**Small CNC mill for technical schools**

**Who and why**
- An education authority buys by tender for its technical schools. Pupils build a three-axis vertical mill from a kit, learn how it works and cut small parts on it.
- Main parts should serve again in other small machines, so pupils rebuild it with hand tools.
- 500 a year. Middle price: cost matters, but it must last for years of classes.

**Work**
- Wood, acrylic, wax and soft metals, with work and clamps up to 1 kg.
- Travel at least 130 x 45 x 45 mm.
- Cutting force 10 N, feed 300 mm/min, steps of 0.02 mm or finer.
- Small cutters, typically 1.6 mm, on 3.175 mm shanks, at about 3,000 rpm or more. Acrylic must not melt.

**Size and handling**
- Within 400 x 400 x 450 mm (width, depth, height) at any position, without leads.
- 6 kg at most; one person carries it to a cupboard.
- Stands unfastened on a bench; can be screwed to a board.

**Classroom use**
- Dry room, dust and chips, no coolant.
- Every axis can also be moved by hand.
- Survives 100 N on any hand control and a 50 N sideways push on the head.
- The head stays up when power fails.
- Fast-running drives are covered.
- Play from wear can be taken up at school.

**Must fit**
- Our separate controller: three two-phase stepper outputs, 24 V and 2 A a phase; one switched spindle output, 12 V and up to 6 A.
- Keyed round plugs, four contacts for each feed and two for the spindle.
- No mains on the machine.

The designer's answer:

**Getting the cutter over the table**

The cut is light, at 10 N, and it closes inside the machine between cutter and work. The hard loads come from hands: 50 N on the head and 100 N on a crank. So I design for pupils first and for cutting second.

The kit needs one outline for bed, column and headstock. I want T-slots for M4 on all four sides, 5.5 mm deep, and the spindle bearings are 28 mm across. In a 40 mm square the slot floor would lie 14.5 mm from the middle, which leaves 0.5 mm of wall round the bearing. A 50 mm square leaves 5.5 mm, so the module is 50 mm.

The table moves in X and Y and the head moves in Z. The obvious place for the column is on top of the short rear bed. With a 25 mm spacer, a 20 mm slide and half a headstock in front of it, the spindle would then stand 45 mm in front of the X screw. I stand the column on the bench behind the bed instead and tie it with two steel angles. The spindle comes 5 mm behind the X screw, over the long slide. The table passes 1 mm above the short bed.

All three ways are 60 degree dovetails, 30 mm wide, with an acetal gib. Each moving body is an aluminium profile with a slotted face on one side and the way on the other. At the lowest Z the cutter tip is 111 mm below the middle of a 49 mm guide. The moment is 10 N x 111 mm = 1.1 N m, or about 34 N at each end of the guide over a 33 mm arm. On half the gib's flank, 24 x 7 mm, that is 0.2 MPa; acetal slides under several. Dog-point screws with lock nuts set the gibs.

**Three feeds and a pupil on the crank**

I take a NEMA 23 stepper with a shaft at both ends, 0.9 N m holding and about 0.45 N m running. The rear shaft carries a handwheel. With 200 steps a turn, a 2 mm lead gives 0.010 mm and a 1 mm lead gives 0.005 mm.

Y and Z get M6 x 1 screws. At 15% efficiency, 2π x 0.45 N m / 1 mm x 0.15 gives 420 N. X gets Tr 8 x 2, and at 24% that gives over 330 N. The cut needs 10 N, so gib drag is no danger. The hand is the harder case: 100 N at 14 mm is 1.4 N m, which makes 1,320 N on an M6 screw. Over the 163 mm of free screw that X can have, an M6 core buckles at about 2,000 N, a margin of only 1.5. The 8 mm screw buckles at about 3,500 N and sees 1,060 N, a margin of 3.3, so X gets the larger screw. The lead angles are about 5 and 3 degrees, below the 6 or so of oiled brass on steel, so the head stays up without power.

The motor bearings should not take this thrust. A collar inside the mount plate and a self-locking nut outside hold the screw between a bronze bush and a bronze washer, with 0.03 mm of end play. The washer lies on the plate only outside the 9 mm bush seat, so a hardened ring of 10 mm carries the nut's force out to there. The coupling passes torque only. It turns between the motor's four posts, where fingers and hair could reach it, so an ABS sleeve in two halves encloses coupling and posts. Each half snaps over two posts from the side and pulls off to reach the set screws. It is 0.8 mm thick, because the posts of the Z drive pass the column at only 1.4 mm when a corner faces it.

Each brass nut has a slit or a leaf that a screw closes on the thread. A key reaches it near one end of travel; only on Z must the cap over the spindle's tail come off first. The X nut also has a toe that meets the mount plate at the right. Without it, the table's gib screws would strike the plate first; with it, they stop 0.9 mm short.

**A slow spindle from a fast motor**

A small 12 V fan-cooled motor runs at 20,000 rpm. Driven directly, a two-flute cutter at 300 mm/min would take 0.0075 mm a tooth, and it would rub and melt acrylic. Ten teeth driving sixty bring it to 3,333 rpm and 0.045 mm a tooth. An MXL belt does this quietly. At the 0.17 N m peak the belt pulls 0.17 / 0.0194 = 9 N, with about four teeth engaged on the pinion. Such a small pinion bends the belt hard, so I count the belt as a wearing part.

The spindle runs in two 6001 bearings, 36.5 mm apart. The cutter tip is 49.5 mm below the lower one, so 10 N sideways gives 24 N there and 14 N at the upper. A wave washer preloads the pair with 40 N. Both outer rings sit in one bore, so they are in line without adjustment. The spindle is hollow and takes a hardened collet for the 3.175 mm shank.

The motor hangs from a lid that swings to tighten the belt. Housing and lid are glass-filled, flame-retardant nylon, because the motor is warm and the housing's slot lips are clamped. The belt cover is ABS. The spindle's tail stands 9 mm out of it, so that a rod can hold the spindle while the cutter is changed. Left bare, it would turn at full speed within reach, so an acetal cap snaps into the cover's eye over it. Holes in the cap let out the motor's air.

**Made for 500 a year, built by pupils**

Column and short bed use 411 mm of the same profile, about 206 m a year. That justifies an extrusion die, and only cutting to length, tapping the ports and anodising remain. The slides are extruded too, with their ways milled afterwards, since an extruded surface is not true enough to slide on. Mount plates, end plate and headstock caps are milled from flat bar. The spindle's belt wheel, bed caps, jaws, housing, lid, cover and the cap on the spindle's tail are moulded, so they carry draft. Angles and stabilising plates are laser-cut. Each half of a coupling sleeve is a strip of sheet, with two bends and two ridges pressed in warm. Spindle, collet and couplings are turned; the lead screws are rolled and their ends turned.

Modules join by pairs of wedges in facing slots. One M3 screw slides the ramps and pulls both slots' lips together; 1,000 N in the screw clamps with about 790 N. On the motor housing's nylon lips it takes only half the torque, and the joint slips at 120 N; what creep in the warm nylon leaves of that has to be worked out. The joint needs no drilling, so pupils can rearrange it.

The order of building matters in two places. The X slide joins the short bed before its stepper goes on, because the motor would hide a connector screw. The column, with Z slide and head, is built aside, since its connectors are tightened from below. Each stepper has one four-core lead, those of Y and Z with slack for the travels, and the spindle lead is tied to the lid so that a pull misses the terminals. There are no limit switches, so a lost program ends at a hard stop.

**Against the brief**

- Travel: met, 145 x 50 x 50 mm.
- Force and feed: met on paper. About 200 N should remain at the work in X and 290 N in Y and Z after drag, still to be measured. 300 mm/min is 150 rpm on X and 300 rpm on the others.
- Steps: met, 0.010 mm at the coarsest.
- Payload of 1 kg: met for the ways. Fully forward, load and motor make 10 N x 79 mm + 6.4 N x 149 mm = 1.7 N m, about 60 N at each end of the 43 mm still guided, or 0.4 MPa. Whether the free-standing machine stays down with the load at the front edge of the table, fully forward, is to be tested.
- Cutters: met, the collet takes the 3.175 mm shank.
- Spindle: 3,333 rpm at the motor's rated speed; speed under load and the finish in acrylic are to be tested.
- Size: met, 343 mm wide, 356 mm deep with the table forward and 397 mm high with the head up. The new base may lift it by 53 mm at most.
- Mass: estimated at 5 kg without the new base, to be weighed. By their volumes the parts could reach 5.5 kg, which would leave the base only 0.5 kg.
- Standing unfastened: met for cutting, missed for hands. The Y motor hangs far forward, and I estimate that about 8 N down on its crank tips the machine, and less with the table forward. The machine must get a base that reaches under every crank, with bench clamps; base and clamps together must stay within 400 x 400 mm, against the machine's own 343 x 356 mm, and the weight has to be checked against 6 kg. How they can be stiff enough with perhaps 0.5 kg left for them has to be worked out.
- 50 N on the head: missed when free. With the head up, at 189 mm height, a push to the right makes 9.5 N m, while 49 N of weight over at most 108 mm resists with 5.3 N m. Screwed to a board through the beds' bottom slots it cannot tip; whether the column's joint holds firmly is to be tested. At 6 kg the new base alone resists with at most 59 N x 200 mm = 11.8 N m, and if it lifts the head by the full 53 mm, the push makes 12.1 N m, so it must be clamped.
- 100 N on a crank: missed when free, since the machine tips or slides; on a board, to be tested. This needs the clamps too, since 6 kg weigh only 59 N. The crank's 3 mm neck is safe only when screwed home on its shoulder; loose, it sees 1,050 N mm / 2.65 mm³ = 400 MPa. Against a stop, the couplings may slip under their set screws, or the guides, held along their travel by clamping, may slip. Both grips, and the thrust washer under 1,320 N / 15 mm² = 88 MPa, must be worked out before release.
- Moving by hand: met, with a crank on each feed; on X only 18 mm are left between crank and bench, so the new base must lie lower there.
- Head up without power: met by the screw leads.
- Covered drives: met for the belt, the couplings and the spindle's tail, whose cap must go back on after each change of cutter. Missed for the cranks, which turn openly under power. Each must get a handle that a spring folds flat when let go and that still bears 100 N; its hinge and spring have to be worked out.
- Taking up play: met on all feed nuts and gibs with keys and spanners. A lead screw's end play can be reset only with its motor and coupling off. Pressed bushes and spindle bearings need a workshop, so for them this stays open until the buyer says whether the schools have one.
- Dust and years of use: to be tested. The ways and screws have no wipers and need brushing and oiling.
- Rebuilding with hand tools: met for the modules, with keys, spanners and a screwdriver. Bushes, spindle bearings and pinion are pressed, so the kit must bring them fitted.
- Controller, plugs and no mains: met, with 24 V and 2 A a phase through four contacts for each stepper, and 12 V and at most 6 A through two for the spindle.
- Price: not costed; the parts have to be priced before the tender.

**What comes next**

The model that follows has neither the base with its clamps nor the folding handles yet, and they hold up its release. So do the sums on the two grips and the thrust washer, and three tests: weigh the whole with its base, try the 50 N and 100 N on it, and try out the folding handles.

design.py (build123d, millimetres) builds the pieces and their assembly, and ends with product, the parts list, where each made piece names the folder of its shop programs. Its other words: bodies: what moves as one, the first standing still; joins: how the copies of a body hold; joints: a tree, each at 0 in the pose drawn; stops: copies that meet at the end of a range; couples: gears, screws, belts and cables; cables: drawn only; order: each copy with the way it comes from, and how far; show: about six seconds of the product at work; in_place: wound, tied or threaded where it sits; carries: the load of its use; yearly: how many are made in a year; spec: the ratings, loads, sizes and flows of such a product; drives: what moves each axis; tools: tool points with their payload. Part 1 of 3:

FILE: design.py
"""Three-axis teaching mill, built from 50 mm modules: two beds, a long slide, two cross slides and a belt-driven head."""

import math

from build123d import *


# Modules and their T-slots for M4 hardware
MODULE = 50
HALF = MODULE / 2
WALL = 2.2
SLOT_W, LIP = 6, 2
TEE_W, SLOT_D = 10.5, 5.5
PORT = 18.5  # screw ports, from the middle of a module
PORT_BOSS, PORT_TAP = 8, 10.5
M3_CORE, M3_CLEAR, M3_SINK, M3_SINK_H = 2.5, 3.4, 6, 3.3
M4_CORE, M4_CLEAR, M4_SINK, M4_SINK_H = 3.3, 4.5, 7.5, 4.3
PAN_SINK, PAN_SINK_H = 8.5, 3.3
LEAD_IN = 0.3
SLIP = 0.02  # play of a spigot or barrel in its reamed or bored seat
DRAFT, MOULD_R = 1, 0.5

# Beds, angles, plates and slot hardware
COLUMN_L, BED_L = 271, 140
CAP_T, CAP_WALL, CAP_R = 4.5, 2, 3
NOTCH_W, NOTCH_D = 11, 6
PEG_D, PEG_L = 2.9, 3
ANGLE_T, ANGLE_R, ANGLE_H, ANGLE_CORNER = 2.5, 2, 48, 1.5
ANGLE_LEG, ANGLE_FOOT, ANGLE_HOLE = 47, 44, 13
PAIR = 25  # pitch of a pair of screws
PLATE_T, PLATE_H, PLATE_R = 3, 48, 4
PLATE_FRONT, PLATE_BACK = 49, 41  # from the main pair of holes
PLATE_REACH = 36
PLATE_PAIRS = (-22.5, 0, 15, PLATE_REACH)
PLATE_HOLES = [(x, y) for x in PLATE_PAIRS for y in (-PAIR / 2, PAIR / 2)] + [(-PLATE_REACH, 0)]
NUT_W, NUT_T, NUT_R, COLLAR_H = 10, 1.5, 1.5, 1.5
NUT_L, NUT_SHORT, CLAMP_L = 16, 5, 37
WEDGE_L, WEDGE_RAMP, WEDGE_SHIFT = 17, 60, 0.15  # 1000 N in the screw clamp with 790 N
WEDGE_WAIST, WEDGE_HEAD = 5.8, 2.7
WEDGE_HOLE, WEDGE_HOLE_AT = 4, -0.35  # off centre, which leaves 0.55 to take up
SPACER_T, SPACER_VOID, SPACER_VOID_AT, SPACER_EYE = 25, 14, 15, 8
WINDOW, WINDOW_D, WINDOW_R, SPACER_PIN = 8.5, 10, 2.2, 3.5
BOLT_DEPTH = PLATE_REACH - HALF - SPACER_T

# Dovetail ways; depths count from the slotted face of the moving part
SLOT_PITCH = 15.5
ROOF, WAY_WIDEST, WAY_FOOT = 8, 10, 16
WAY_HALF, WAY_ANGLE, WAY_PLAY = 15, 60, 0.04
WAY_LEAN = math.tan(math.radians(90 - WAY_ANGLE))
GIB_T, GIB_ROOM, GIB_DEPTH = 3, 0.4, 13
DIMPLE_D, DIMPLE_H = 3, 1.2
GIB_SCREW_L = 14
SLIDE_L, SLIDE_H, SLIDE_STACK = 100, 19, 20
SLIDE_CROSS, SLIDE_SCREW = 75, 16
SLIDE_GIBS = (-10, -30, -50, -70, -90)
END_SCREW_X, END_SCREW_DEPTH, END_TAP, END_DRILL = 21, 8.5, 8.5, 10
DOWEL_D, DOWEL_L, DOWEL_DEPTH, DOWEL_HOLE = 3, 8, 15.5, 5  # two put each mount plate on the screw's axis
SIDE_DEPTH, SIDE_TAP, SIDE_DRILL = PLATE_REACH - HALF, 6.2, 7.5
CARRIAGE_H = 17
CARRIAGE_BACK = 24  # the carriage and the guide on it run 1 clear of the short bed
CARRIAGE_GIBS = (-17, 0, 17)
GUIDE_FRONT, GUIDE_SCREW, GUIDE_BORE = 25, 7.5, 8  # the stop washer runs into the bore from behind
TONGUE_W, TONGUE_H = 5.8, 1.5

# Feed nuts, each with a screw that takes up its play
FEED_NUT_D, FEED_NUT_H, FEED_NUT_BAND, FEED_NUT_FLAT, FEED_NUT_AT, FEED_NUT_ROOM = 18, 8.5, 5, 8, 13.5, 0.2
FEED_SLIT, FEED_HINGE_D, FEED_HINGE_AT = 0.8, 4, -6.2
FEED_NUT_AXIS = SLIDE_STACK - SLIDE_SCREW
KEY_HOLE_D, KEY_HOLE_AT = 2.5, -20.5
X_NUT_LEFT, X_NUT_RIGHT, X_NUT_W, X_NUT_DROP = -8, 12, 13, 11.5
X_NUT_GAP, X_NUT_LEAF, X_NUT_STRAP, X_NUT_RELIEF = 6, 7, 1.2, 0.5
X_NUT_END = X_NUT_LEFT - X_NUT_GAP - X_NUT_LEAF
SPIGOT_D, SPIGOT_H, X_PEG_D, X_PEG_AT = 6, 2.3, 3, 9
TAKE_UP_DROP, TAKE_UP_TAP, TAKE_UP_DRILL, TAKE_UP_KEY = 8.3, 21.5, 23, 3.2
TOE_END, TOE_T = 30, 4.5

# Long slide
X_BED_L, X_BED_LOW, X_BED_HIGH = 200, 3, 32
X_AXIS_Z, CARRIAGE_TOP = 36, 50
CHANNEL_W, CHANNEL_FLOOR = 14, 24
OIL_GROOVE_AT, OIL_GROOVE_W, OIL_GROOVE_D = 10, 2, 0.8
X_PORTS = [(side * x, z - X_AXIS_Z) for x, z in ((11.5, 24), (14, 9)) for side in (-1, 1)]  # about the screw
X_NOTCH_LOW, X_NOTCH_HIGH, X_NOTCH_AT, FOOT_NOTCH = 19.5, 31, 17, 9
END_PLATE_T, END_PLATE_SIDE, END_PLATE_TOP, END_SINK_H = 6, 34, 46, 4

# Feed drives; the flange is NEMA 23
MOUNT, MOUNT_T, MOUNT_R = 55, 8, 3
NEMA, NEMA_PITCH, NEMA_PILOT, NEMA_SHAFT = 56.4, 47.14, 38.1, 6.35
NEMA_HOLES = [(a * NEMA_PITCH / 2, b * NEMA_PITCH / 2) for a in (-1, 1) for b in (-1, 1)]
POST_AF, POST_L, POST_STUD = 7, 35, 7
FLANGE_T, BELL_END, STACK_END, STEPPER_L = 5, 11, 42, 54
CORNER_CUT, TIE_AT = 18.5, (15, 25.3)
SHAFT_OUT, SHAFT_BACK, FLAT = 21, 16, 0.5
ROTOR_D, ROTOR_TEETH, STATOR_BORE, STATOR_YOKE, POLE_W = 29.8, 50, 30, 47, 5
STEPPER_BEARING_D, STEPPER_BEARING_W, STEPPER_BEARINGS = 19, 7, (1, 45)
SLEEVE_D, SLEEVE_L, SLEEVE_AT = 9, 10, 48
BUSH_BORE, BUSH_D, BUSH_L, BUSH_FLANGE, BUSH_FLANGE_T = 5, 9, 5, 13, 2
JOURNAL_D, JOURNAL_END, JOURNAL_STEP, JOURNAL_FLAT = 4.97, 20.5, 14.3, 15
JOURNAL_PITCH, JOURNAL_THREAD_AT, TIP_BORE = 0.8, 5.5, 4  # M5 for the thrust nut, then a plain tip for the coupling
SET_COLLAR_D, SET_COLLAR_L, SHIM_T, END_PLAY = 10, 6, 1, 0.03  # the shim is a hardened ring, which spreads the nut's thrust over the washer
THRUST_RECESS_D, THRUST_RECESS_H, THRUST_WASHER_T = 14, 2.5, 1
THRUST_AT = MOUNT_T - THRUST_RECESS_H
SHIM_AT = THRUST_AT + THRUST_WASHER_T + END_PLAY
X_SCREW_D, X_PITCH, X_TAIL = 8, 2, 12  # Tr 8 x 2
X_THREAD_END = X_BED_L - 2
SCREW_D, PITCH, THREAD_END, SCREW_CHAMFER = 6, 1, 77, 0.6
STOP_TAP, STOP_DRILL, STOP_WASHER_T = 7, 8.5, 2  # the washer on the tip ends the travel at the nut
COUPLING_D, COUPLING_L, COUPLING_AT = 13, 25, 8
COUPLING_CUP_D, COUPLING_CUP_L, COUPLING_STEP = 10, 6.5, 12.5  # the cup covers the thrust nut; the motor's shaft ends 1.5 short of the step
COUPLING_SCREWS = (9.5, 19)
COUPLING_SLEEVE_W, COUPLING_SLEEVE_H, COUPLING_SLEEVE_T, COUPLING_SLEEVE_R, COUPLING_SLEEVE_GAP = 55.226, 54.24, 0.8, 2, 0.2  # a post that tightens with a corner up bends the sheet by 0.5
SLEEVE_RIDGE_AT, SLEEVE_RIDGE_W, SLEEVE_RIDGE_H = 20.8, 1.4, 0.75  # the ridges snap in close behind the posts' flats
HUB_D, HUB_L, WHEEL_D, WHEEL_T, WHEEL_EDGE, HUB_GAP = 18, 10, 38, 6, 0.6, 2
CRANK_R, CRANK_D, CRANK_L, CRANK_STUD = 14, 7.5, 18, 6

# Headstock and spindle; the nose is M12 x 1
HEAD_L, HEAD_CAP_T, HEAD_LIP, HEAD_EYE, HEAD_TUBE = 48, 5, 1.5, 24, 36
HEAD_CAP_INSET = 0.5
HEAD_SPIGOT_D, HEAD_SPIGOT_H = 33, 3.3
HEAD_BODY_L = HEAD_L - 2 * HEAD_CAP_T
BEARING_BORE, BEARING_D, BEARING_W, BEARING_RING = 12, 28, 8, 17.1  # 6001, sealed on both sides
BEARING_FLOAT = 0.5  # between the upper bearing and its cap
BEARINGS_AT = (HEAD_LIP, HEAD_L - HEAD_LIP - BEARING_FLOAT - BEARING_W)
WAVE_D, WAVE_BORE, WAVE_T, WAVE_H, WAVE_SHIM_T = 27.6, 23, 0.3, 1.4, 1  # 3.4 high when free, it preloads both bearings with 40 N
BORE_CLIP_GROOVE, BORE_CLIP_SLOT, BORE_CLIP_T = 29.4, 1.3, 1.2  # DIN 472
BORE_CLIPS_AT = (HEAD_LIP + BEARING_W, BEARINGS_AT[1] - WAVE_H - WAVE_SHIM_T - BORE_CLIP_T)
SPINDLE_SEATS = (12.005, 12)  # k5 below, j5 above
SPINDLE_BORE, SPINDLE_COLLAR, SPINDLE_TAIL_D = 8, 16, 10
NOSE_D, NOSE_PITCH, NOSE_END, NOSE_ROOT, RELIEF_D, RELIEF_W = 12, 1, -16, -2.5, 10.5, 2
TAPER_ANGLE, TAPER_L = 15, 3
TAPER_D = SPINDLE_BORE + 2 * TAPER_L * math.tan(math.radians(TAPER_ANGLE))
SPINDLE_STEP, SPINDLE_TOP, ROD_HOLE_D, ROD_HOLE_AT = 64, 77, 3, 71
DRIVE_FLAT = 5.2  # from the axis
CLIP_GROOVE, CLIP_SLOT, CLIP_T = 11.5, 1.1, 1  # DIN 471
SPACER_TUBE_D, SPACER_TUBE_BORE, SPACER_TUBE_L = 16, 12.2, BEARINGS_AT[1] - HEAD_LIP - BEARING_W
COLLET_D, COLLET_TOP, COLLET_HEAD, COLLET_NECK, COLLET_TIP, COLLET_END = 7.98, -3, 10, -19.5, 6.8, -22.3
COLLET_RELIEF_D, COLLET_RELIEF_AT = 4, -11
SHANK_D, SLIT_W, SLIT_L = 3.175, 0.5, 13
NOSE_NUT_D, NOSE_NUT_AF, NOSE_NUT_TOP, NOSE_NUT_END, NOSE_NUT_GRIP = 16, 14, -8, -24, 6
NOSE_NUT_TIP, NOSE_NUT_CONE, NOSE_NUT_TAP = 11.5, 4, 9.5
CUTTER_D, CUTTER_L, CUTTER_FLUTE, CUTTER_TIP = 1.6, 38, 7, -44

# Belt drive: MXL, 87 teeth
BELT_PITCH, BELT_TEETH, BELT_W, BELT_BACK, BELT_LAND = 2.032, 87, 4.8, 0.38, 0.254
WHEEL_TEETH, PINION_TEETH = 60, 10
TOOTH_W, TOOTH_H, TOOTH_LEAN = 1.14, 0.51, math.tan(math.radians(20))  # the belt's tooth at its root, ISO 5296
GROOVE_W, GROOVE_D, GROOVE_R = 0.84, 0.69, 0.13  # the groove at its floor, ISO 5294; it opens to 1.34
WHEEL_PITCH_R, PINION_PITCH_R = (n * BELT_PITCH / (2 * math.pi) for n in (WHEEL_TEETH, PINION_TEETH))
CENTRES = 50.2
BELT_SLANT = math.asin((WHEEL_PITCH_R - PINION_PITCH_R) / CENTRES)
PULLEY_HUB_D, PULLEY_HUB_L, PULLEY_WEB_AT, PULLEY_WEB, PULLEY_FLANGE_D, PULLEY_FLANGE_T, PULLEY_FACE = 17, 13, 6, 2, 41, 1, 6
TOP_FLANGE_T, TOP_FLANGE_BORE, CLIP_PLAY = 0.8, 12.3, 0.15
PULLEY_AT = BEARINGS_AT[1] + BEARING_W + CLIP_T
CLIP_AT = PULLEY_AT + PULLEY_HUB_L + TOP_FLANGE_T + CLIP_PLAY
BELT_FLOAT = (PULLEY_FACE - BELT_W) / 2
BELT_AT = PULLEY_AT + PULLEY_WEB_AT + PULLEY_FLANGE_T + BELT_FLOAT
PINION_FACE, PINION_HUB_D, PINION_HUB_L = 6, 4.4, 2

# Motor unit and belt cover
MOTOR_D, MOTOR_L, MOTOR_BOSS, MOTOR_BOSS_H, MOTOR_SHAFT, MOTOR_SHAFT_L, MOTOR_SCREWS = 27.7, 46, 10, 3, 2.3, 13, 17  # size 390
SHELL, SHELL_DRAFT, SHELL_R, ROUND_R = 2, 0.6, 2.5, 18
BACK_STOCK = 0.6  # milled off the joining face
RIBS, RIB_PITCH, RIB_START, RIB_R = 17, 2.7, 1.5, 1
CUP_H, CUP_FROM, CUP_TO = 5, -22, 18.5
VENTS, VENT_W, VENT_PITCH, VENT_FROM, VENT_REACH = 7, 2, 4.2, 3.5, 17
FLOOR_WINDOW, FLOOR_WINDOW_AT = (7.5, 4), (18, -19.5)
LID_BOSSES, LID_BOSS_D, LID_PILOT, LID_PILOT_L = ((-14.3, -14.3), (17.5, 17.5)), 7, 2.3, 9
LID, LID_T, LID_VENT_R, LID_VENT_D, LID_SLOT = 42.8, 3, 12, 2.4, 6.4  # the slot moves the motor by 0.55 each way
LID_HOLES = ((19, 11), (-18.5, 8))
AIRWAY_IN, AIRWAY_OUT, AIRWAY_H = 10.4, 16.5, 1.2  # a ring under the lid leads the air round the motor's face to the vents
LEAD_WAY = (-6, 13.8, -14.2)  # left, right and back of the lid's notch
LEG_X, LEG_Y, LEG_W, LEG_T, LEG_L, ACCESS_D = 18.5, -14, 7.5, 4.4, 29, 7
INSERT_D, INSERT_L = 4, 4
TIE_W, TIE_T, TIE_DROP, TIE_HOLE = 2.5, 1, 10, 3
TERMINAL_R = MOTOR_D / 2 - 3.5
COVER_H, COVER_BACK, COVER_DRAFT, COVER_EYE = 20, 24, 1.2, 20
TAB_FRONT, TAB_L, TAB_R, TAB_SCREW = -26, 36, 12, 29
CABLE_NOTCH_W, CABLE_NOTCH_H = 22, 4.5
TAIL_CAP_H, TAIL_CAP_WALL, TAIL_CAP_RIM, TAIL_CAP_BEAD = 12, 1.5, 23, 0.2  # 1.5 clear of the spindle's end

# Work and jaws
WORK_MODULE, WORK_TEETH, WORK_T, WORK_WEB = 1, 52, 6, 3
WORK_RECESS, WORK_HUB, WORK_BORE, WORK_HOLE_D, WORK_HOLE_R = 41, 9, 4, 7, 13
JAW_TURN = 30  # each jaw's angle to the table's slots
JAW_RADIUS = SLOT_PITCH / math.sin(math.radians(JAW_TURN))
JAW_W, JAW_H, JAW_NOSE, JAW_TAIL, JAW_STEP, JAW_SEAT, JAW_HOLE_AT = 13.5, 11.5, 9, 17, 3.5, 6.7, -11.5

# Where the modules stand
COLUMN_Y = 100
BED_END = 66.5  # right end of the short bed
TABLE_X, TABLE_FRONT, WORK_Y = -11, -52, 1
Y_AXIS_Z = CARRIAGE_TOP + SLIDE_STACK - SLIDE_SCREW
TABLE_TOP = CARRIAGE_TOP + SLIDE_STACK
SPACER_Z, Z_SLIDE_TOP = 182, 230
Z_FACE_Y = COLUMN_Y - HALF - SPACER_T - SLIDE_STACK
Z_AXIS_Y = Z_FACE_Y + SLIDE_SCREW
SPINDLE_Y = Z_FACE_Y - HALF
HEAD_Z = Z_SLIDE_TOP - SLIDE_CROSS
HEAD_LOW = HEAD_Z - HEAD_L / 2
CRANK_ANGLES = (95, -70, 98)
SPINDLE_ANGLE = -27
X_RANGE, Y_RANGE, Z_RANGE = (-64, 81), (-30, 20), (-16, 34)
LEAD_D, MOTOR_LEAD_D, CORE_D, PLUG_D, PLUG_L = 5, 3, 1.3, 15, 36
PLUGS_AT = [(-4, 166), (-38, 196), (-42, 166), (-76, 204)]

UP = (Align.CENTER, Align.CENTER, Align.MIN)
DOWN = (Align.CENTER, Align.CENTER, Align.MAX)
CUT = Mode.SUBTRACT


# ---------------------------------------------------------------- sections


def tee_slot(less=0.0):
    """A T-slot with its mouth at x = 0, cut toward -x."""
    half = [(1, SLOT_W / 2 - less), (-LIP - less, SLOT_W / 2 - less), (-LIP - less, TEE_W / 2 - less), (-SLOT_D + less, TEE_W / 2 - less)]
    with BuildSketch() as slot:
        Polygon(*half, *[(x, -y) for x, y in half[::-1]], align=None)
    return slot.sketch


def module_section(bore=0.0):
    """The square profile with four slots and four screw ports; with a bore it carries a bearing tube."""
    with BuildSketch() as void:
        Rectangle(MODULE - 2 * WALL, MODULE - 2 * WALL)
        with PolarLocations(HALF, 4):
            Rectangle(2 * (SLOT_D + WALL), TEE_W + 2 * WALL, mode=CUT)
        with GridLocations(MODULE, MODULE, 2, 2):
            RectangleRounded(2 * (HALF - PORT) + PORT_BOSS, 2 * (HALF - PORT) + PORT_BOSS, PORT_BOSS / 2, mode=CUT)
        if bore:
            Circle(HEAD_TUBE / 2, mode=CUT)
        fillet([v for v in void.vertices() if max(abs(v.X), abs(v.Y)) > HALF - WALL - 0.01], 1)
    with BuildSketch() as section:
        RectangleRounded(MODULE, MODULE, 1)
        add(void.sketch, mode=CUT)
        with PolarLocations(HALF, 4):
            add(tee_slot(), mode=CUT)
        with GridLocations(2 * PORT, 2 * PORT, 2, 2):
            Circle(M4_CORE / 2, mode=CUT)
        if bore:
            Circle(bore / 2, mode=CUT)
    return section.sketch


def cap_outline(inset=0.0):
    """A module's end, notched so that nuts and connectors slide into the slots."""
    with BuildSketch() as outline:
        RectangleRounded(MODULE - 2 * inset, MODULE - 2 * inset, CAP_R - inset)
        with PolarLocations(HALF, 4):
            RectangleRounded(2 * (NOTCH_D + inset), NOTCH_W + 2 * inset, 1.6 + inset, mode=CUT)
    return outline.sketch


def flank(depth):
    """Half the dovetail's width at that depth."""
    return WAY_HALF - (depth - WAY_WIDEST) * WAY_LEAN


def male_way(base, stock=0.0):
    """The right half of the dovetail, from its base up to its top."""
    neck, half, bevel = flank(WAY_FOOT) - WAY_PLAY, WAY_HALF - WAY_PLAY, WAY_WIDEST - ROOF
    pad = [(neck + stock * (1 + WAY_LEAN), stock - WAY_FOOT), (half + stock * (1 - WAY_LEAN), -WAY_WIDEST - stock)] if stock else []
    return [(neck, -base), (neck, -WAY_FOOT), *pad, (half, -WAY_WIDEST), (half - bevel - stock, stock - ROOF - WAY_PLAY)]


def way_section(height, back=HALF, stock=0.0):
    """The slotted profile of carriage and cross slide, its face on y = 0 and its gib toward +x."""
    lip, room = WAY_FOOT - 1, GIB_T + GIB_ROOM
    pad = [(WAY_HALF - 1, -ROOF), (WAY_HALF - 1, -ROOF - stock)] if stock else []
    with BuildSketch() as section:
        with Locations((-back, -height)):
            RectangleRounded(HALF + back, height, 0.5, align=Align.MIN)
        with Locations(*[Location((x, 0), 90) for x in (-SLOT_PITCH, 0, SLOT_PITCH)]):
            add(tee_slot(), mode=CUT)
        Polygon((-flank(lip), -height), (flank(WAY_FOOT) + room, -height), (flank(WAY_FOOT) + room, -WAY_FOOT), (WAY_HALF + room, -WAY_WIDEST), (WAY_HALF + room, -ROOF),
                *pad, (-flank(ROOF + stock) + stock, -ROOF - stock), (-flank(lip), -lip + stock / WAY_LEAN), align=None, mode=CUT)
    return section.sketch


def guide_section(stock=0.0):
    right = [(TONGUE_W / 2, -SLIDE_STACK - TONGUE_H), (TONGUE_W / 2, -SLIDE_STACK), *male_way(SLIDE_STACK, stock)]
    with BuildSketch() as section:
        Polygon(*right, *[(-x, y) for x, y in right[::-1]], align=None)
    return section.sketch


def x_bed_section(stock=0.0):
    """The long slide's profile, about its screw."""
    low, high, slot, floor, face = (z - X_AXIS_Z for z in (X_BED_LOW, X_BED_HIGH, HALF, CHANNEL_FLOOR, CARRIAGE_TOP))
    rail = [(x, y + face) for x, y in male_way(face - high + 1, stock)]
    with BuildSketch() as void:
        with Locations((0, (low + floor) / 2)):
            Rectangle(MODULE - 2 * WALL, floor - low - 2 * WALL)
        with Locations((-HALF, slot), (HALF, slot)):
            RectangleRounded(2 * (HALF - abs(X_PORTS[0][0])) + PORT_BOSS, TEE_W + 2 * WALL, PORT_BOSS / 2, mode=CUT)
        with Locations((0, low)):
            Rectangle(TEE_W + 2 * WALL, 2 * (SLOT_D + WALL), mode=CUT)
        with Locations(*[(x, low) for x, y in X_PORTS[2:]]):
            RectangleRounded(PORT_BOSS, 2 * (X_PORTS[2][1] - low) + PORT_BOSS, PORT_BOSS / 2 - 0.5, mode=CUT)
    with BuildSketch() as section:
        with Locations((0, (low + high) / 2)):
            RectangleRounded(MODULE, high - low, 1)
        Polygon(*rail, *[(-x, y) for x, y in rail[::-1]], align=None)
        with Locations((0, floor + HALF / 2)):
            RectangleRounded(CHANNEL_W, HALF, 1, mode=CUT)
        with Locations((-OIL_GROOVE_AT, face - ROOF), (OIL_GROOVE_AT, face - ROOF)):
            Rectangle(OIL_GROOVE_W, 2 * OIL_GROOVE_D, mode=CUT)
        with Locations(Location((HALF, slot), 0), Location((-HALF, slot), 180), Location((0, low), -90)):
            add(tee_slot(), mode=CUT)
        add(void.sketch, mode=CUT)
        with Locations(*X_PORTS):
            Circle(M4_CORE / 2, mode=CUT)
    return section.sketch


def spacer_section():
    with BuildSketch() as section:
        RectangleRounded(MODULE, MODULE, 0.5)
        with GridLocations(2 * SPACER_VOID_AT, 2 * SPACER_VOID_AT, 2, 2):
            RectangleRounded(SPACER_VOID, SPACER_VOID, 1, mode=CUT)
        Circle(SPACER_EYE / 2, mode=CUT)
    return section.sketch


def wedge_section():
    """The waisted connector: a head for each of two facing slots."""
    neck = LIP + WEDGE_SHIFT
    with BuildSketch() as section:
        Rectangle(WEDGE_WAIST, 2 * neck + WEDGE_HEAD)
        with GridLocations(0, 2 * neck + WEDGE_HEAD, 1, 2):
            RectangleRounded(NUT_W, WEDGE_HEAD, 0.4)
    return section.sketch


def gib_corners():
    return [(flank(WAY_FOOT), -WAY_FOOT), (flank(WAY_FOOT) + GIB_T, -WAY_FOOT), (WAY_HALF + GIB_T, -WAY_WIDEST), (WAY_HALF, -WAY_WIDEST)]


def round_section(points):
    """Half of a turned piece, as (diameter, z)."""
    with BuildSketch(Plane.XZ) as section:
        Polygon(*[(d / 2, z) for d, z in points], align=None)
    return section.sketch


def ring_section(bore, outside, low, high, edge=LEAD_IN, mouth=LEAD_IN):
    """A turned ring with its edges and mouths chamfered."""
    outer = [(outside - 2 * edge, low), (outside, low + edge), (outside, high - edge), (outside - 2 * edge, high)] if edge else [(outside, low), (outside, high)]
    inner = [(bore + 2 * mouth, high), (bore, high - mouth), (bore, low + mouth), (bore + 2 * mouth, low)] if mouth else [(bore, high), (bore, low)]
    return round_section(outer + inner)


def sharp(sketch, corner):
    """Whether two edges meet there at an angle."""
    a, b = (edge.tangent_at(t) for edge in sketch.edges() for t in (0, 1) if ((edge @ t) - Vector(corner)).length < 1e-4)
    return a.cross(b).length > 0.1


def across(x, y, z, way):
    """A place whose z points along the given way."""
    return Location(Plane((x, y, z), z_dir=way))


# ---------------------------------------------------------------- beds and what joins them


def bed(length):
    with BuildPart() as part:
        extrude(module_section(), amount=length)
        for z, align in ((0, UP), (length, DOWN)):
            with Locations((PORT, PORT, z), (-PORT, -PORT, z)) if z else Locations((PORT, -PORT, z), (-PORT, PORT, z)):
                Cylinder(2, PORT_TAP, align=align, mode=CUT)  # M4
    return part.part


def make_column():
    return bed(COLUMN_L)


def make_short_bed():
    return bed(BED_L)


def make_bed_cap():
    screws, pegs = ((PORT, PORT), (-PORT, -PORT)), ((PORT, -PORT), (-PORT, PORT))
    with BuildSketch() as hollow:
        add(cap_outline(CAP_WALL))
        with Locations(*[(x * HALF / PORT, y * HALF / PORT) for x, y in screws]):
            RectangleRounded(2 * (HALF - PORT) + PAN_SINK + 3, 2 * (HALF - PORT) + PAN_SINK + 3, PAN_SINK / 2 + 1.5, mode=CUT)
        fillet([v for v in hollow.vertices() if sharp(hollow.sketch, v)], 0.7)
    with BuildPart() as cap:
        extrude(cap_outline(), amount=CAP_T, taper=DRAFT)
        with BuildPart(mode=CUT) as core:
            extrude(hollow.sketch, amount=CAP_T - CAP_WALL)
            fillet(core.edges().group_by(Axis.Z)[-1], MOULD_R)
        with Locations(*[(x, y, CAP_T) for x, y in screws]):
            Cone(PAN_SINK / 2 - 0.1, PAN_SINK / 2, PAN_SINK_H - 0.1, align=DOWN, mode=CUT)
            Cylinder(M4_CLEAR / 2, CAP_T, align=DOWN, mode=CUT)
        with Locations(*[(x, y, CAP_T - CAP_WALL) for x, y in pegs]):
            Cone(PEG_D / 2 - 0.15, PEG_D / 2, CAP_T - CAP_WALL + PEG_L, align=DOWN)
    return cap.part


def make_angle():
    """Its foot lies on the bed along +x, its leg on the column along +y."""
    with BuildPart() as angle:
        with BuildSketch() as section:
            Polygon((0, 0), (ANGLE_FOOT, 0), (ANGLE_FOOT, ANGLE_T), (ANGLE_T, ANGLE_T), (ANGLE_T, ANGLE_LEG), (0, ANGLE_LEG), align=None)
            fillet(section.vertices().sort_by_distance((0, 0, 0))[0], ANGLE_R + ANGLE_T)
            fillet(section.vertices().sort_by_distance((ANGLE_T, ANGLE_T, 0))[0], ANGLE_R)
        extrude(amount=ANGLE_H / 2, both=True)
        tips = angle.edges().filter_by(lambda e: abs(e.length - ANGLE_T) < 1e-6)
        fillet([e for e in tips if max(e.center().X, e.center().Y) > HALF], ANGLE_CORNER)
        with Locations(*[across(x, 0, 0, (0, 1, 0)) for x in (ANGLE_HOLE, ANGLE_HOLE + PAIR)], *[across(0, HALF, z, (1, 0, 0)) for z in (-PAIR / 2, PAIR / 2)]):
            Cylinder(M4_CLEAR / 2, ANGLE_T, align=UP, mode=CUT)
    return angle.part


def make_stabilising_plate():
    with BuildPart() as plate:
        with BuildSketch():
            with Locations(((PLATE_BACK - PLATE_FRONT) / 2, 0)):
                RectangleRounded(PLATE_FRONT + PLATE_BACK, PLATE_H, PLATE_R)
            with Locations(*PLATE_HOLES):
                Circle(M4_CLEAR / 2, mode=CUT)
        extrude(amount=PLATE_T)
    return plate.part


def tapped_strip(length, middle, holes):
    """A strip for a T-slot, with a drawn and tapped M4 collar at each hole."""
    with BuildPart() as strip:
        with BuildSketch():
            with Locations((middle, 0)):
                RectangleRounded(length, NUT_W, NUT_R)
        extrude(amount=NUT_T)
        with Locations(*[(x, 0) for x in holes]):
            Cylinder((4 + NUT_T) / 2, NUT_T + COLLAR_H, align=UP)
            Cylinder(2, NUT_T + COLLAR_H, align=UP, mode=CUT)
    return strip.part


def make_slot_nut():
    return tapped_strip(NUT_L, NUT_L / 2 - NUT_SHORT, (0,))


def make_clamping_plate():
    return tapped_strip(CLAMP_L, 0, (-PAIR / 2, PAIR / 2))


def wedge(hole, at=0.0):
    """Half a connector. The screw slides the two ramps past each other, so that each half pulls on the lips of one slot."""
    with BuildPart() as part:
        extrude(wedge_section(), amount=WEDGE_L, both=True)
        split(bisect_by=Plane.XY.rotated((-WEDGE_RAMP, 0, 0)), keep=Keep.TOP)
        with Locations((0, at)):
            Cylinder(hole / 2, 2 * WEDGE_L, mode=CUT)
    return part.part


def make_plain_wedge():
    return wedge(WEDGE_HOLE, WEDGE_HOLE_AT)


def make_tapped_wedge():
    return wedge(3)  # M3


def make_spacer():
    """Its face with the crossed slots lies on z = 0, its back with one slot at z = -SPACER_T; y is upright."""
    with BuildPart() as spacer:
        extrude(spacer_section(), amount=-SPACER_T)
        for z, deep, along in ((0, (0, 0, 1), (1, 0, 0)), (0, (0, 0, 1), (0, 1, 0)), (-SPACER_T, (0, 0, -1), (0, 1, 0))):
            with BuildSketch(Plane((0, 0, z), x_dir=deep, z_dir=along)):
                add(tee_slot())
            extrude(amount=HALF, both=True, mode=CUT)
        for side in (-1, 1):
            with BuildSketch(Plane((0, side * HALF, -SPACER_T / 2), x_dir=(1, 0, 0), z_dir=(0, side, 0))):
                RectangleRounded(WINDOW, WINDOW, WINDOW_R)
            extrude(amount=-WINDOW_D, mode=CUT)
        with Locations(across(0, 0, BOLT_DEPTH, (1, 0, 0))):
            Cylinder(M4_CLEAR / 2, MODULE, mode=CUT)
        with Locations(*[across(0, y, BOLT_DEPTH, (1, 0, 0)) for y in (-PAIR / 2, PAIR / 2)]):
            Cylinder(SPACER_PIN / 2, MODULE, mode=CUT)
    return spacer.part


# ---------------------------------------------------------------- slides


def make_x_bed():
    with BuildPart() as part:
        extrude(x_bed_section(), amount=-X_BED_L)
        for z, align in ((0, DOWN), (-X_BED_L, UP)):
            with Locations(*[(x, y, z) for x, y in X_PORTS]):
                Cylinder(2, PORT_TAP, align=align, mode=CUT)  # M4
    return part.part


def x_plate_notches(half):
    """The ways into the long slide's three slots."""
    with BuildSketch() as notches:
        with Locations(*[(side * half, (X_NOTCH_LOW + X_NOTCH_HIGH) / 2 - X_AXIS_Z) for side in (-1, 1)]):
            RectangleRounded(2 * (half - X_NOTCH_AT), X_NOTCH_HIGH - X_NOTCH_LOW, 2.2)
        with Locations((0, -X_AXIS_Z)):
            RectangleRounded(NOTCH_W + 1, 2 * FOOT_NOTCH + 2, 2.2)
    return notches.sketch


def x_mount_outline(notched=True):
    with BuildSketch() as outline:
        with Locations((0, (MOUNT / 2 - X_AXIS_Z) / 2)):
            RectangleRounded(MOUNT, MOUNT / 2 + X_AXIS_Z, MOUNT_R)
        if notched:
            add(x_plate_notches(MOUNT / 2), mode=CUT)
    return outline.sketch


def mount_outline():
    with BuildSketch() as outline:
        RectangleRounded(MOUNT, MOUNT, MOUNT_R)
    return outline.sketch


def end_plate_outline(notched=True):
    low, side, top = (z - X_AXIS_Z for z in (0, END_PLATE_SIDE, END_PLATE_TOP))
    with BuildSketch() as outline:
        with BuildLine():
            Polyline((-HALF, side), (-HALF, low), (HALF, low), (HALF, side))
            ThreePointArc((HALF, side), (0, top), (-HALF, side))
        make_face()
        fillet(outline.vertices().group_by(Axis.Y)[0], MOUNT_R)
        if notched:
            add(x_plate_notches(HALF + 3), mode=CUT)
    return outline.sketch


def motor_plate(outline, screws, clear, sink, sink_h):
    """A plate for four posts, with the screw's flanged bush inside and its thrust washer outside; its face to the slide is z = 0."""
    with BuildPart() as plate:
        extrude(outline, amount=MOUNT_T)
        with Locations(*NEMA_HOLES):
            Cylinder(2, MOUNT_T, align=UP, mode=CUT)  # M4
        with Locations(*[(x, y, MOUNT_T) for x, y in screws]):
            CounterBoreHole(clear / 2, sink / 2, sink_h)
        Cylinder(BUSH_D / 2, MOUNT_T, align=UP, mode=CUT)
        Cylinder(THRUST_RECESS_D / 2, BUSH_FLANGE_T, align=UP, mode=CUT)
        with Locations((0, 0, THRUST_AT)):
            Cylinder(THRUST_RECESS_D / 2, THRUST_RECESS_H, align=UP, mode=CUT)
        with Locations((0, 0, BUSH_FLANGE_T)):
            Cone(BUSH_D / 2 + LEAD_IN, BUSH_D / 2, LEAD_IN, align=UP, mode=CUT)
    return plate.part


END_SCREWS, DOWELS = ([(side * END_SCREW_X, SLIDE_SCREW - depth) for side in (-1, 1)] for depth in (END_SCREW_DEPTH, DOWEL_DEPTH))


def make_x_mount_plate():
    return motor_plate(x_mount_outline(), X_PORTS, M4_CLEAR, M4_SINK, M4_SINK_H)


def make_mount_plate():
    with BuildPart() as plate:
        add(motor_plate(mount_outline(), END_SCREWS, M3_CLEAR, M3_SINK, M3_SINK_H))
        with Locations(*DOWELS):
            Cylinder((DOWEL_D + SLIP) / 2, DOWEL_HOLE, align=UP, mode=CUT)
    return plate.part


def make_end_plate():
    with BuildPart() as plate:
        extrude(end_plate_outline(), amount=END_PLATE_T)
        with Locations(*[(x, y, END_PLATE_T) for x, y in X_PORTS]):
            CounterBoreHole(M4_CLEAR / 2, M4_SINK / 2, END_SINK_H)
        with Locations((0, 0, END_PLATE_T)):
            CounterSinkHole(BUSH_D / 2, BUSH_D / 2 + LEAD_IN, counter_sink_angle=90)
        with Locations((0, -TAKE_UP_DROP, END_PLATE_T)):
            Hole(TAKE_UP_KEY / 2)  # a key reaches the X nut's take-up screw here
    return plate.part


def slotted_way(height, start, length, cross, gibs, back=HALF):
    with BuildPart() as part:
        with BuildSketch(Plane.XY.offset(start)):
            add(way_section(height, back))
        extrude(amount=-length)
        with BuildSketch(Plane((0, 0, cross), x_dir=(0, 1, 0), z_dir=(1, 0, 0))):
            add(tee_slot())
        extrude(amount=HALF, both=True, mode=CUT)
        with Locations(*[across(HALF, -GIB_DEPTH, z, (1, 0, 0)) for z in gibs]):
            Cylinder(2, HALF / 2, align=DOWN, mode=CUT)  # M4
    return part.part


def make_carriage():
    with BuildPart() as carriage:
        add(slotted_way(CARRIAGE_H, HALF, MODULE, 0, CARRIAGE_GIBS, CARRIAGE_BACK))
        for z, d in ((0, SPIGOT_D), (-X_PEG_AT, X_PEG_D)):  # for the nut's spigot and peg
            with Locations(across(0, -ROOF, z, (0, -1, 0))):
                CounterSinkHole(d / 2, d / 2 + LEAD_IN, depth=ROOF - SLOT_D + 0.5, counter_sink_angle=90)
    return carriage.part


def make_slide_body():
    with BuildPart() as body:
        add(slotted_way(SLIDE_H, 0, SLIDE_L, -SLIDE_CROSS, SLIDE_GIBS))
        with Locations(*[(side * END_SCREW_X, -END_SCREW_DEPTH) for side in (-1, 1)]):
            Cylinder(1.5, END_TAP, align=DOWN, mode=CUT)  # M3
            Cylinder(M3_CORE / 2, END_DRILL, align=DOWN, mode=CUT)
        with Locations(*[(x, -DOWEL_DEPTH) for x, y in DOWELS]):
            Cylinder(DOWEL_D / 2, DOWEL_HOLE, align=DOWN, mode=CUT)
        with Locations(*[across(-HALF, -SIDE_DEPTH, z - SLIDE_CROSS, (-1, 0, 0)) for z in (-PAIR / 2, PAIR / 2)]):
            Cylinder(2, SIDE_TAP, align=DOWN, mode=CUT)  # M4, for a stabilising plate
            Cylinder(M4_CORE / 2, SIDE_DRILL, align=DOWN, mode=CUT)
        with Locations(across(0, 0, KEY_HOLE_AT, (0, 1, 0))):
            Cylinder(KEY_HOLE_D / 2, ROOF, align=DOWN, mode=CUT)  # a key reaches the feed nut's set screw here, 2 from the end of travel
    return body.part


DIMPLE_FLOOR = flank(GIB_DEPTH) + GIB_T - DIMPLE_H


def gib(start, length, screws):
    with BuildPart() as strip:
        with BuildSketch(Plane.XY.offset(start - 1)):
            Polygon(*gib_corners(), align=None)
        extrude(amount=2 - length)
        with Locations(*[across(DIMPLE_FLOOR, -GIB_DEPTH, z, (1, 0, 0)) for z in screws]):
            Cylinder(DIMPLE_D / 2, 2 * GIB_T, align=UP, mode=CUT)  # seats the dog point
    return strip.part


def make_carriage_gib():
    return gib(HALF, MODULE, CARRIAGE_GIBS)


def make_slide_gib():
    return gib(0, SLIDE_L, SLIDE_GIBS)


GUIDE_SEAT = ROOF + M4_SINK_H + 0.2  # depth of the screw heads' seats
FEED_NUT_TOP = SLIDE_STACK - FEED_NUT_H  # its depth


def make_guide():
    with BuildPart() as guide:
        with BuildSketch(Plane.XY.offset(GUIDE_FRONT)):
            add(guide_section())
        extrude(amount=-GUIDE_FRONT - CARRIAGE_BACK)
        with Locations((0, -SLIDE_SCREW, GUIDE_FRONT), across(0, -SLIDE_SCREW, -CARRIAGE_BACK, (0, 0, -1))):
            CounterSinkHole(GUIDE_BORE / 2, GUIDE_BORE / 2 + LEAD_IN, counter_sink_angle=90)
        with Locations(*[across(x, -ROOF, 0, (0, 1, 0)) for x in (-GUIDE_SCREW, GUIDE_SCREW)]):
            CounterBoreHole(M4_CLEAR / 2, M4_SINK / 2, GUIDE_SEAT - ROOF)
        with Locations(across(0, -SLIDE_STACK, FEED_NUT_AT, (0, 1, 0))):  # the nut's seat
            Cylinder(FEED_NUT_D / 2, FEED_NUT_H + FEED_NUT_ROOM, align=UP, mode=CUT)
            with Locations((0, 0, LEAD_IN)):
                Cone(FEED_NUT_D / 2 + LEAD_IN + TONGUE_H, FEED_NUT_D / 2, LEAD_IN + TONGUE_H, align=DOWN, mode=CUT)
            Cylinder(1.5, SLIDE_STACK, align=UP, mode=CUT)  # M3, for the set screw that closes the nut's slit
    return guide.part


def feed_nut_profile():
    """From the top to the base; the upper half tapers, so that it can tilt in its seat."""
    d = FEED_NUT_D - SLIP
    return [(d - 2 * LEAD_IN, FEED_NUT_H), (d, FEED_NUT_BAND), (d, LEAD_IN), (d - 2 * LEAD_IN, 0)]


def make_feed_nut():
    """A barrel, tapped across along x and slit up to a hinge: the guide's set screw closes it on the thread."""
    with BuildPart() as nut:
        revolve(round_section([(0, FEED_NUT_H), *feed_nut_profile(), (0, 0)]), Axis.Z)
        with BuildSketch(Plane.YZ):
            with Locations((0, FEED_NUT_AXIS)):
                Circle(SCREW_D / 2)  # M6 x 1
            with Locations((FEED_HINGE_AT, FEED_NUT_AXIS)):
                Circle(FEED_HINGE_D / 2)
                Rectangle(FEED_NUT_D, FEED_SLIT, align=(Align.MIN, Align.CENTER))
        extrude(amount=FEED_NUT_D, both=True, mode=CUT)
        with Locations((-FEED_NUT_FLAT, 0)):
            Box(2, FEED_NUT_D, FEED_NUT_H, align=(Align.MAX, Align.CENTER, Align.MIN), mode=CUT)  # meets the stop washer
    return nut.part


X_NUT_SEAT = CARRIAGE_TOP - ROOF - X_AXIS_Z
X_NUT_PINS = ((0, SPIGOT_D - SLIP), (X_PEG_AT, X_PEG_D - 2 * SLIP))
X_STRAP_TOP = X_NUT_SEAT - X_NUT_RELIEF


def make_x_nut():
    """Screwed under the carriage: the spigot takes the thrust and the peg lines it up. A screw draws the leaf on its strap
    toward the body, until each bears on one flank of the thread. The toe ends the travel at the mount plate."""
    leaf, strap, toe = X_NUT_LEFT - X_NUT_GAP, X_STRAP_TOP - X_NUT_STRAP, TOE_T - X_NUT_DROP
    with BuildPart() as nut:
        with BuildSketch(Plane.XZ):
            Polygon((X_NUT_END, -X_NUT_DROP), (leaf, -X_NUT_DROP), (leaf, strap), (X_NUT_LEFT, strap), (X_NUT_LEFT, -X_NUT_DROP), (TOE_END, -X_NUT_DROP), (TOE_END, toe), (X_NUT_RIGHT, toe),
                    (X_NUT_RIGHT, X_NUT_SEAT), (X_NUT_LEFT, X_NUT_SEAT), (X_NUT_LEFT, X_STRAP_TOP), (X_NUT_END, X_STRAP_TOP), align=None)
        extrude(amount=X_NUT_W / 2, both=True)
        for x, d in X_NUT_PINS:
            with Locations((x, 0, X_NUT_SEAT)):
                Cylinder(d / 2, SPIGOT_H, align=UP)
        chamfer(nut.edges().group_by(Axis.Z)[-1], LEAD_IN)
        Cylinder(2, X_NUT_SEAT + SPIGOT_H, align=UP, mode=CUT)  # M4
        Cylinder(X_SCREW_D / 2, 2 * TOE_END, rotation=(0, 90, 0), mode=CUT)  # Tr 8 x 2, drawn plain
        with Locations(across(X_NUT_END, 0, -TAKE_UP_DROP, (1, 0, 0))):
            Cylinder(M3_CLEAR / 2, X_NUT_LEAF, align=UP, mode=CUT)
            Cylinder(1.5, TAKE_UP_TAP, align=UP, mode=CUT)  # M3
            Cylinder(M3_CORE / 2, TAKE_UP_DRILL, align=UP, mode=CUT)
    return nut.part


def journal_profile(d):
    """From the coupling end to the thread's shoulder."""
    tip = TIP_BORE - SLIP
    return [(tip - 2 * LEAD_IN, JOURNAL_END), (tip, JOURNAL_END - LEAD_IN), (tip, JOURNAL_STEP), (JOURNAL_D, JOURNAL_STEP - 0.5), (JOURNAL_D, -SET_COLLAR_L), (d, -SET_COLLAR_L)]


def lead_screw(d, tail):
    with BuildPart() as screw:
        revolve(round_section([(0, JOURNAL_END), *journal_profile(d), *tail, (0, tail[-1][1])]), Axis.Z)
        with Locations((TIP_BORE / 2 - FLAT, 0, JOURNAL_FLAT)):
            Box(2, d, JOURNAL_END, align=(Align.MIN, Align.CENTER, Align.MIN), mode=CUT)  # for the coupling's set screw
    return screw.part


X_SCREW_TAIL = [(X_SCREW_D, -X_THREAD_END), (JOURNAL_D, -X_THREAD_END), (JOURNAL_D, LEAD_IN - X_THREAD_END - X_TAIL), (JOURNAL_D - 2 * LEAD_IN, -X_THREAD_END - X_TAIL)]
SCREW_TAIL = [(SCREW_D, SCREW_CHAMFER - THREAD_END), (SCREW_D - 2 * SCREW_CHAMFER, -THREAD_END)]


def make_x_screw():
    return lead_screw(X_SCREW_D, X_SCREW_TAIL)  # the rolled Tr 8 x 2 thread is drawn plain


def make_slide_screw():
    with BuildPart() as screw:
        add(lead_screw(SCREW_D, SCREW_TAIL))
        with Locations((0, 0, -THREAD_END)):
            Cylinder(1.5, STOP_TAP, align=UP, mode=CUT)  # M3
            Cylinder(M3_CORE / 2, STOP_DRILL, align=UP, mode=CUT)
    return screw.part


def make_coupling():
    """It carries only the torque; the thrust stays in the mount plate."""
    with BuildPart() as coupling:
        revolve(ring_section(TIP_BORE, COUPLING_D, 0, COUPLING_L), Axis.Z)
        with Locations(across(0, 0, 0, (0, 0, -1))):
            CounterSinkHole(COUPLING_CUP_D / 2, COUPLING_CUP_D / 2 + LEAD_IN, depth=COUPLING_CUP_L, counter_sink_angle=90)
        with Locations((0, 0, COUPLING_L)):
            CounterSinkHole(NEMA_SHAFT / 2, NEMA_SHAFT / 2 + LEAD_IN, depth=COUPLING_L - COUPLING_STEP, counter_sink_angle=90)
        with Locations(*[across(0, 0, z, (1, 0, 0)) for z in COUPLING_SCREWS]):
            Cylinder(2, COUPLING_D, align=UP, mode=CUT)  # M4
    return coupling.part


def make_coupling_sleeve():
    """The half toward +x: a strip of sheet bent round two posts, with a ridge pressed in behind each."""
    inside, outside = COUPLING_SLEEVE_H, COUPLING_SLEEVE_H + 2 * COUPLING_SLEEVE_T
    ridge = [(-SLEEVE_RIDGE_W / 2, 0), (0, -SLEEVE_RIDGE_H), (SLEEVE_RIDGE_W / 2, 0)]
    with BuildPart() as sleeve:
        with BuildSketch():
            RectangleRounded(COUPLING_SLEEVE_W + 2 * COUPLING_SLEEVE_T, outside, COUPLING_SLEEVE_R + COUPLING_SLEEVE_T)
            RectangleRounded(COUPLING_SLEEVE_W, inside, COUPLING_SLEEVE_R, mode=CUT)
            with Locations(Location((SLEEVE_RIDGE_AT, inside / 2), 0), Location((SLEEVE_RIDGE_AT, -inside / 2), 180)):
                Polygon(*ridge, align=None)
            with Locations(Location((SLEEVE_RIDGE_AT, outside / 2), 0), Location((SLEEVE_RIDGE_AT, -outside / 2), 180)):
                Polygon(*ridge, align=None, mode=CUT)
            with Locations((COUPLING_SLEEVE_GAP / 2, 0)):
                Rectangle(outside, outside + 2, align=(Align.MAX, Align.CENTER), mode=CUT)
        extrude(amount=POST_L - 2 * COUPLING_SLEEVE_GAP)
    return sleeve.part


def handwheel_profile():
    """From the hub's end to the outer face."""
    top, edge = HUB_L + WHEEL_T, WHEEL_EDGE
    return [(HUB_D - 2 * edge, 0), (HUB_D, edge), (HUB_D, HUB_L), (WHEEL_D - 2 * edge, HUB_L), (WHEEL_D, HUB_L + edge), (WHEEL_D, top - edge), (WHEEL_D - 2 * edge, top)]


def make_handwheel():
    top = HUB_L + WHEEL_T
    with BuildPart() as wheel:
        revolve(round_section([(0, 0), *handwheel_profile(), (0, top)]), Axis.Z)
        with Locations(Location((0, 0, top)), across(0, 0, 0, (0, 0, -1))):
            CounterSinkHole(NEMA_SHAFT / 2, NEMA_SHAFT / 2 + LEAD_IN, counter_sink_angle=90)
        with Locations((CRANK_R, 0, HUB_L)):
            Cylinder(2, WHEEL_T, align=UP, mode=CUT)  # M4
        with Locations(across(0, 0, HUB_L / 2, (1, 0, 0))):
            Cylinder(2, HUB_D, align=UP, mode=CUT)  # M4
    return wheel.part


CRANK_RELIEF_D, CRANK_RELIEF_W, CRANK_EDGE = 3, 1.5, 0.8


def make_crank():
    with BuildPart() as crank:
        revolve(round_section([(0, -CRANK_STUD), (3, -CRANK_STUD), (4, 0.5 - CRANK_STUD), (4, -CRANK_RELIEF_W), (CRANK_RELIEF_D, -CRANK_RELIEF_W), (CRANK_RELIEF_D, 0),  # M4
                               (CRANK_D, 0), (CRANK_D, CRANK_L - CRANK_EDGE), (CRANK_D - 2 * CRANK_EDGE, CRANK_L), (0, CRANK_L)]), Axis.Z)
    return crank.part


# ---------------------------------------------------------------- headstock


HEAD_SEAT = BEARING_D + 0.01  # H7: the outer rings slide in
HEAD_GROOVES = (BORE_CLIPS_AT[0] + BORE_CLIP_T - BORE_CLIP_SLOT - HEAD_CAP_T, BORE_CLIPS_AT[1] - HEAD_CAP_T)  # each circlip bears on the wall toward the middle
HEAD_SPIGOT = HEAD_SPIGOT_D - 0.2


def make_headstock():
    """Its tube stands out at both ends, so that each bearing lies in it whole, and centres the caps."""
    with BuildPart() as body:
        extrude(module_section(HEAD_SEAT), amount=HEAD_BODY_L)
        revolve(ring_section(HEAD_SEAT, HEAD_SPIGOT, -HEAD_SPIGOT_H, HEAD_BODY_L + HEAD_SPIGOT_H), Axis.Z)
        with Locations(*[(0, 0, z) for z in HEAD_GROOVES]):
            Cylinder(BORE_CLIP_GROOVE / 2, BORE_CLIP_SLOT, align=UP, mode=CUT)
        with Locations(Location((0, 0, HEAD_BODY_L)), Rot(180, 0, 0)):
            with GridLocations(2 * PORT, 2 * PORT, 2, 2):
                Cylinder(2, PORT_TAP, align=DOWN, mode=CUT)  # M4
    return body.part


HEAD_CAP_SEAT_H = HEAD_CAP_T - HEAD_LIP


def make_headstock_cap():
    """The lower cap's lip holds its bearing against the circlip; the upper bearing floats under the other."""
    with BuildPart() as cap:
        extrude(cap_outline(HEAD_CAP_INSET), amount=HEAD_CAP_T)
        chamfer(cap.edges().group_by(Axis.Z)[-1], LEAD_IN)
        Cylinder(HEAD_EYE / 2, HEAD_CAP_T, align=UP, mode=CUT)
        Cylinder(HEAD_SPIGOT_D / 2, HEAD_CAP_SEAT_H, align=UP, mode=CUT)
        Cone(HEAD_SPIGOT_D / 2 + LEAD_IN, HEAD_SPIGOT_D / 2, LEAD_IN, align=UP, mode=CUT)
        with Locations((0, 0, HEAD_CAP_T)):
            with GridLocations(2 * PORT, 2 * PORT, 2, 2):
                CounterBoreHole(M4_CLEAR / 2, PAN_SINK / 2, PAN_SINK_H)
    return cap.part


SPINDLE_SLIP = 11.97  # between the seats, and under the wheel
SPINDLE_FLAT_AT = PULLEY_AT - 0.3
SPINDLE_GROOVES = (PULLEY_AT - CLIP_SLOT, CLIP_AT)  # over the upper bearing, and over the wheel
SPINDLE_STEPS = [(SPINDLE_SEATS[0], HEAD_LIP, HEAD_LIP + BEARING_W), (SPINDLE_SLIP, HEAD_LIP + BEARING_W, BEARINGS_AT[1]), (SPINDLE_SEATS[1], BEARINGS_AT[1], SPINDLE_GROOVES[0])]

def make_spindle():
    outside = [(NOSE_D - 1.4, NOSE_END), (NOSE_D, NOSE_END + 0.7), (NOSE_D, NOSE_ROOT - RELIEF_W), (RELIEF_D, NOSE_ROOT - RELIEF_W), (RELIEF_D, NOSE_ROOT),
               (SPINDLE_COLLAR, NOSE_ROOT), (SPINDLE_COLLAR, HEAD_LIP), *[(d, z) for d, low, high in SPINDLE_STEPS for z in (low, high)], (SPINDLE_SLIP, SPINDLE_GROOVES[0]),
               (SPINDLE_SLIP, SPINDLE_STEP - 0.5), (SPINDLE_SLIP - 1, SPINDLE_STEP), (SPINDLE_TAIL_D, SPINDLE_STEP), (SPINDLE_TAIL_D, SPINDLE_TOP)]
    inside = [(SPINDLE_BORE + 0.6, SPINDLE_TOP), (SPINDLE_BORE, SPINDLE_TOP - 0.52), (SPINDLE_BORE, NOSE_END + TAPER_L), (TAPER_D, NOSE_END)]
    with BuildPart() as spindle:
        revolve(round_section(outside + inside), Axis.Z)
        for z in SPINDLE_GROOVES:
            revolve(ring_section(CLIP_GROOVE, SPINDLE_COLLAR, z, z + CLIP_SLOT, edge=0, mouth=0), Axis.Z, mode=CUT)
        with Locations((0, DRIVE_FLAT, SPINDLE_FLAT_AT)):
            Box(BEARING_BORE, 2, SPINDLE_STEP - SPINDLE_FLAT_AT, align=(Align.CENTER, Align.MIN, Align.MIN), mode=CUT)  # drives the wheel
        with Locations(across(0, 0, ROD_HOLE_AT, (1, 0, 0))):
            Cylinder(ROD_HOLE_D / 2, SPINDLE_COLLAR, mode=CUT)  # for the holding rod
    return spindle.part


def make_bearing_sleeve():
    with BuildPart() as sleeve:
        revolve(ring_section(SPACER_TUBE_BORE, SPACER_TUBE_D, 0, SPACER_TUBE_L), Axis.Z)
    return sleeve.part


def collet_profile():
    """From the shank's end to the nose."""
    rise = 2 * math.tan(math.radians(TAPER_ANGLE))
    return [(COLLET_D - 2 * LEAD_IN, COLLET_TOP), (COLLET_D, COLLET_TOP - LEAD_IN), (COLLET_D, NOSE_END + (TAPER_D - COLLET_D) / rise),
            (COLLET_HEAD, NOSE_END - (COLLET_HEAD - TAPER_D) / rise), (COLLET_HEAD, COLLET_NECK), (COLLET_TIP, COLLET_END)]


def make_collet():
    with BuildPart() as collet:
        revolve(round_section([(SHANK_D, COLLET_RELIEF_AT), (COLLET_RELIEF_D, COLLET_RELIEF_AT), (COLLET_RELIEF_D, COLLET_TOP), *collet_profile(), (SHANK_D, COLLET_END)]), Axis.Z)
        with Locations((0, 0, COLLET_END)):
            Box(COLLET_HEAD + 2, SLIT_W, SLIT_L, align=UP, mode=CUT)
            Box(SLIT_W, COLLET_HEAD + 2, SLIT_L, align=UP, mode=CUT)
    return collet.part


def make_collet_nut():
    core = NOSE_D - NOSE_PITCH
    with BuildPart() as nut:
        revolve(round_section([(NOSE_D, NOSE_NUT_TOP), (NOSE_NUT_D - 2 * LEAD_IN, NOSE_NUT_TOP), (NOSE_NUT_D, NOSE_NUT_TOP - LEAD_IN), (NOSE_NUT_D, NOSE_NUT_END + NOSE_NUT_CONE),
                               (NOSE_NUT_TIP, NOSE_NUT_END), (COLLET_TIP, NOSE_NUT_END), (COLLET_TIP, COLLET_END), (COLLET_HEAD, COLLET_NECK), (core, COLLET_NECK),
                               (core, NOSE_NUT_TOP - NOSE_NUT_TAP), (NOSE_D, NOSE_NUT_TOP - NOSE_NUT_TAP)]), Axis.Z)
        with Locations(*[(0, side * (NOSE_NUT_AF / 2 + 1), NOSE_NUT_TOP) for side in (-1, 1)]):
            Box(NOSE_NUT_D, 2, NOSE_NUT_GRIP, align=DOWN, mode=CUT)  # for the 14 spanner
    return nut.part


def pulley_section(teeth):
    """Standard MXL grooves: flanks at 20 degrees, tips rounded."""
    tip = teeth * BELT_PITCH / (2 * math.pi) - BELT_LAND
    mouth = GROOVE_W / 2 + GROOVE_D * TOOTH_LEAN
    with BuildSketch() as section:
        Circle(tip)
        with PolarLocations(tip, teeth):
            Polygon((-GROOVE_D, -GROOVE_W / 2), (0, -mouth), (0, mouth), (-GROOVE_D, GROOVE_W / 2), align=None, mode=CUT)
        fillet([v for v in section.vertices() if Vector(v).length > tip - 0.01], GROOVE_R)
    return section.sketch


PULLEY_BORE, PULLEY_RIM = 12.02, 32.5


def wheel_bore():
    """Round, with the flat that drives it."""
    with BuildSketch() as bore:
        Circle(PULLEY_BORE / 2)
        with Locations((0, DRIVE_FLAT + 0.03)):
            Rectangle(PULLEY_BORE, 2, align=(Align.CENTER, Align.MIN), mode=CUT)
    return bore.sketch
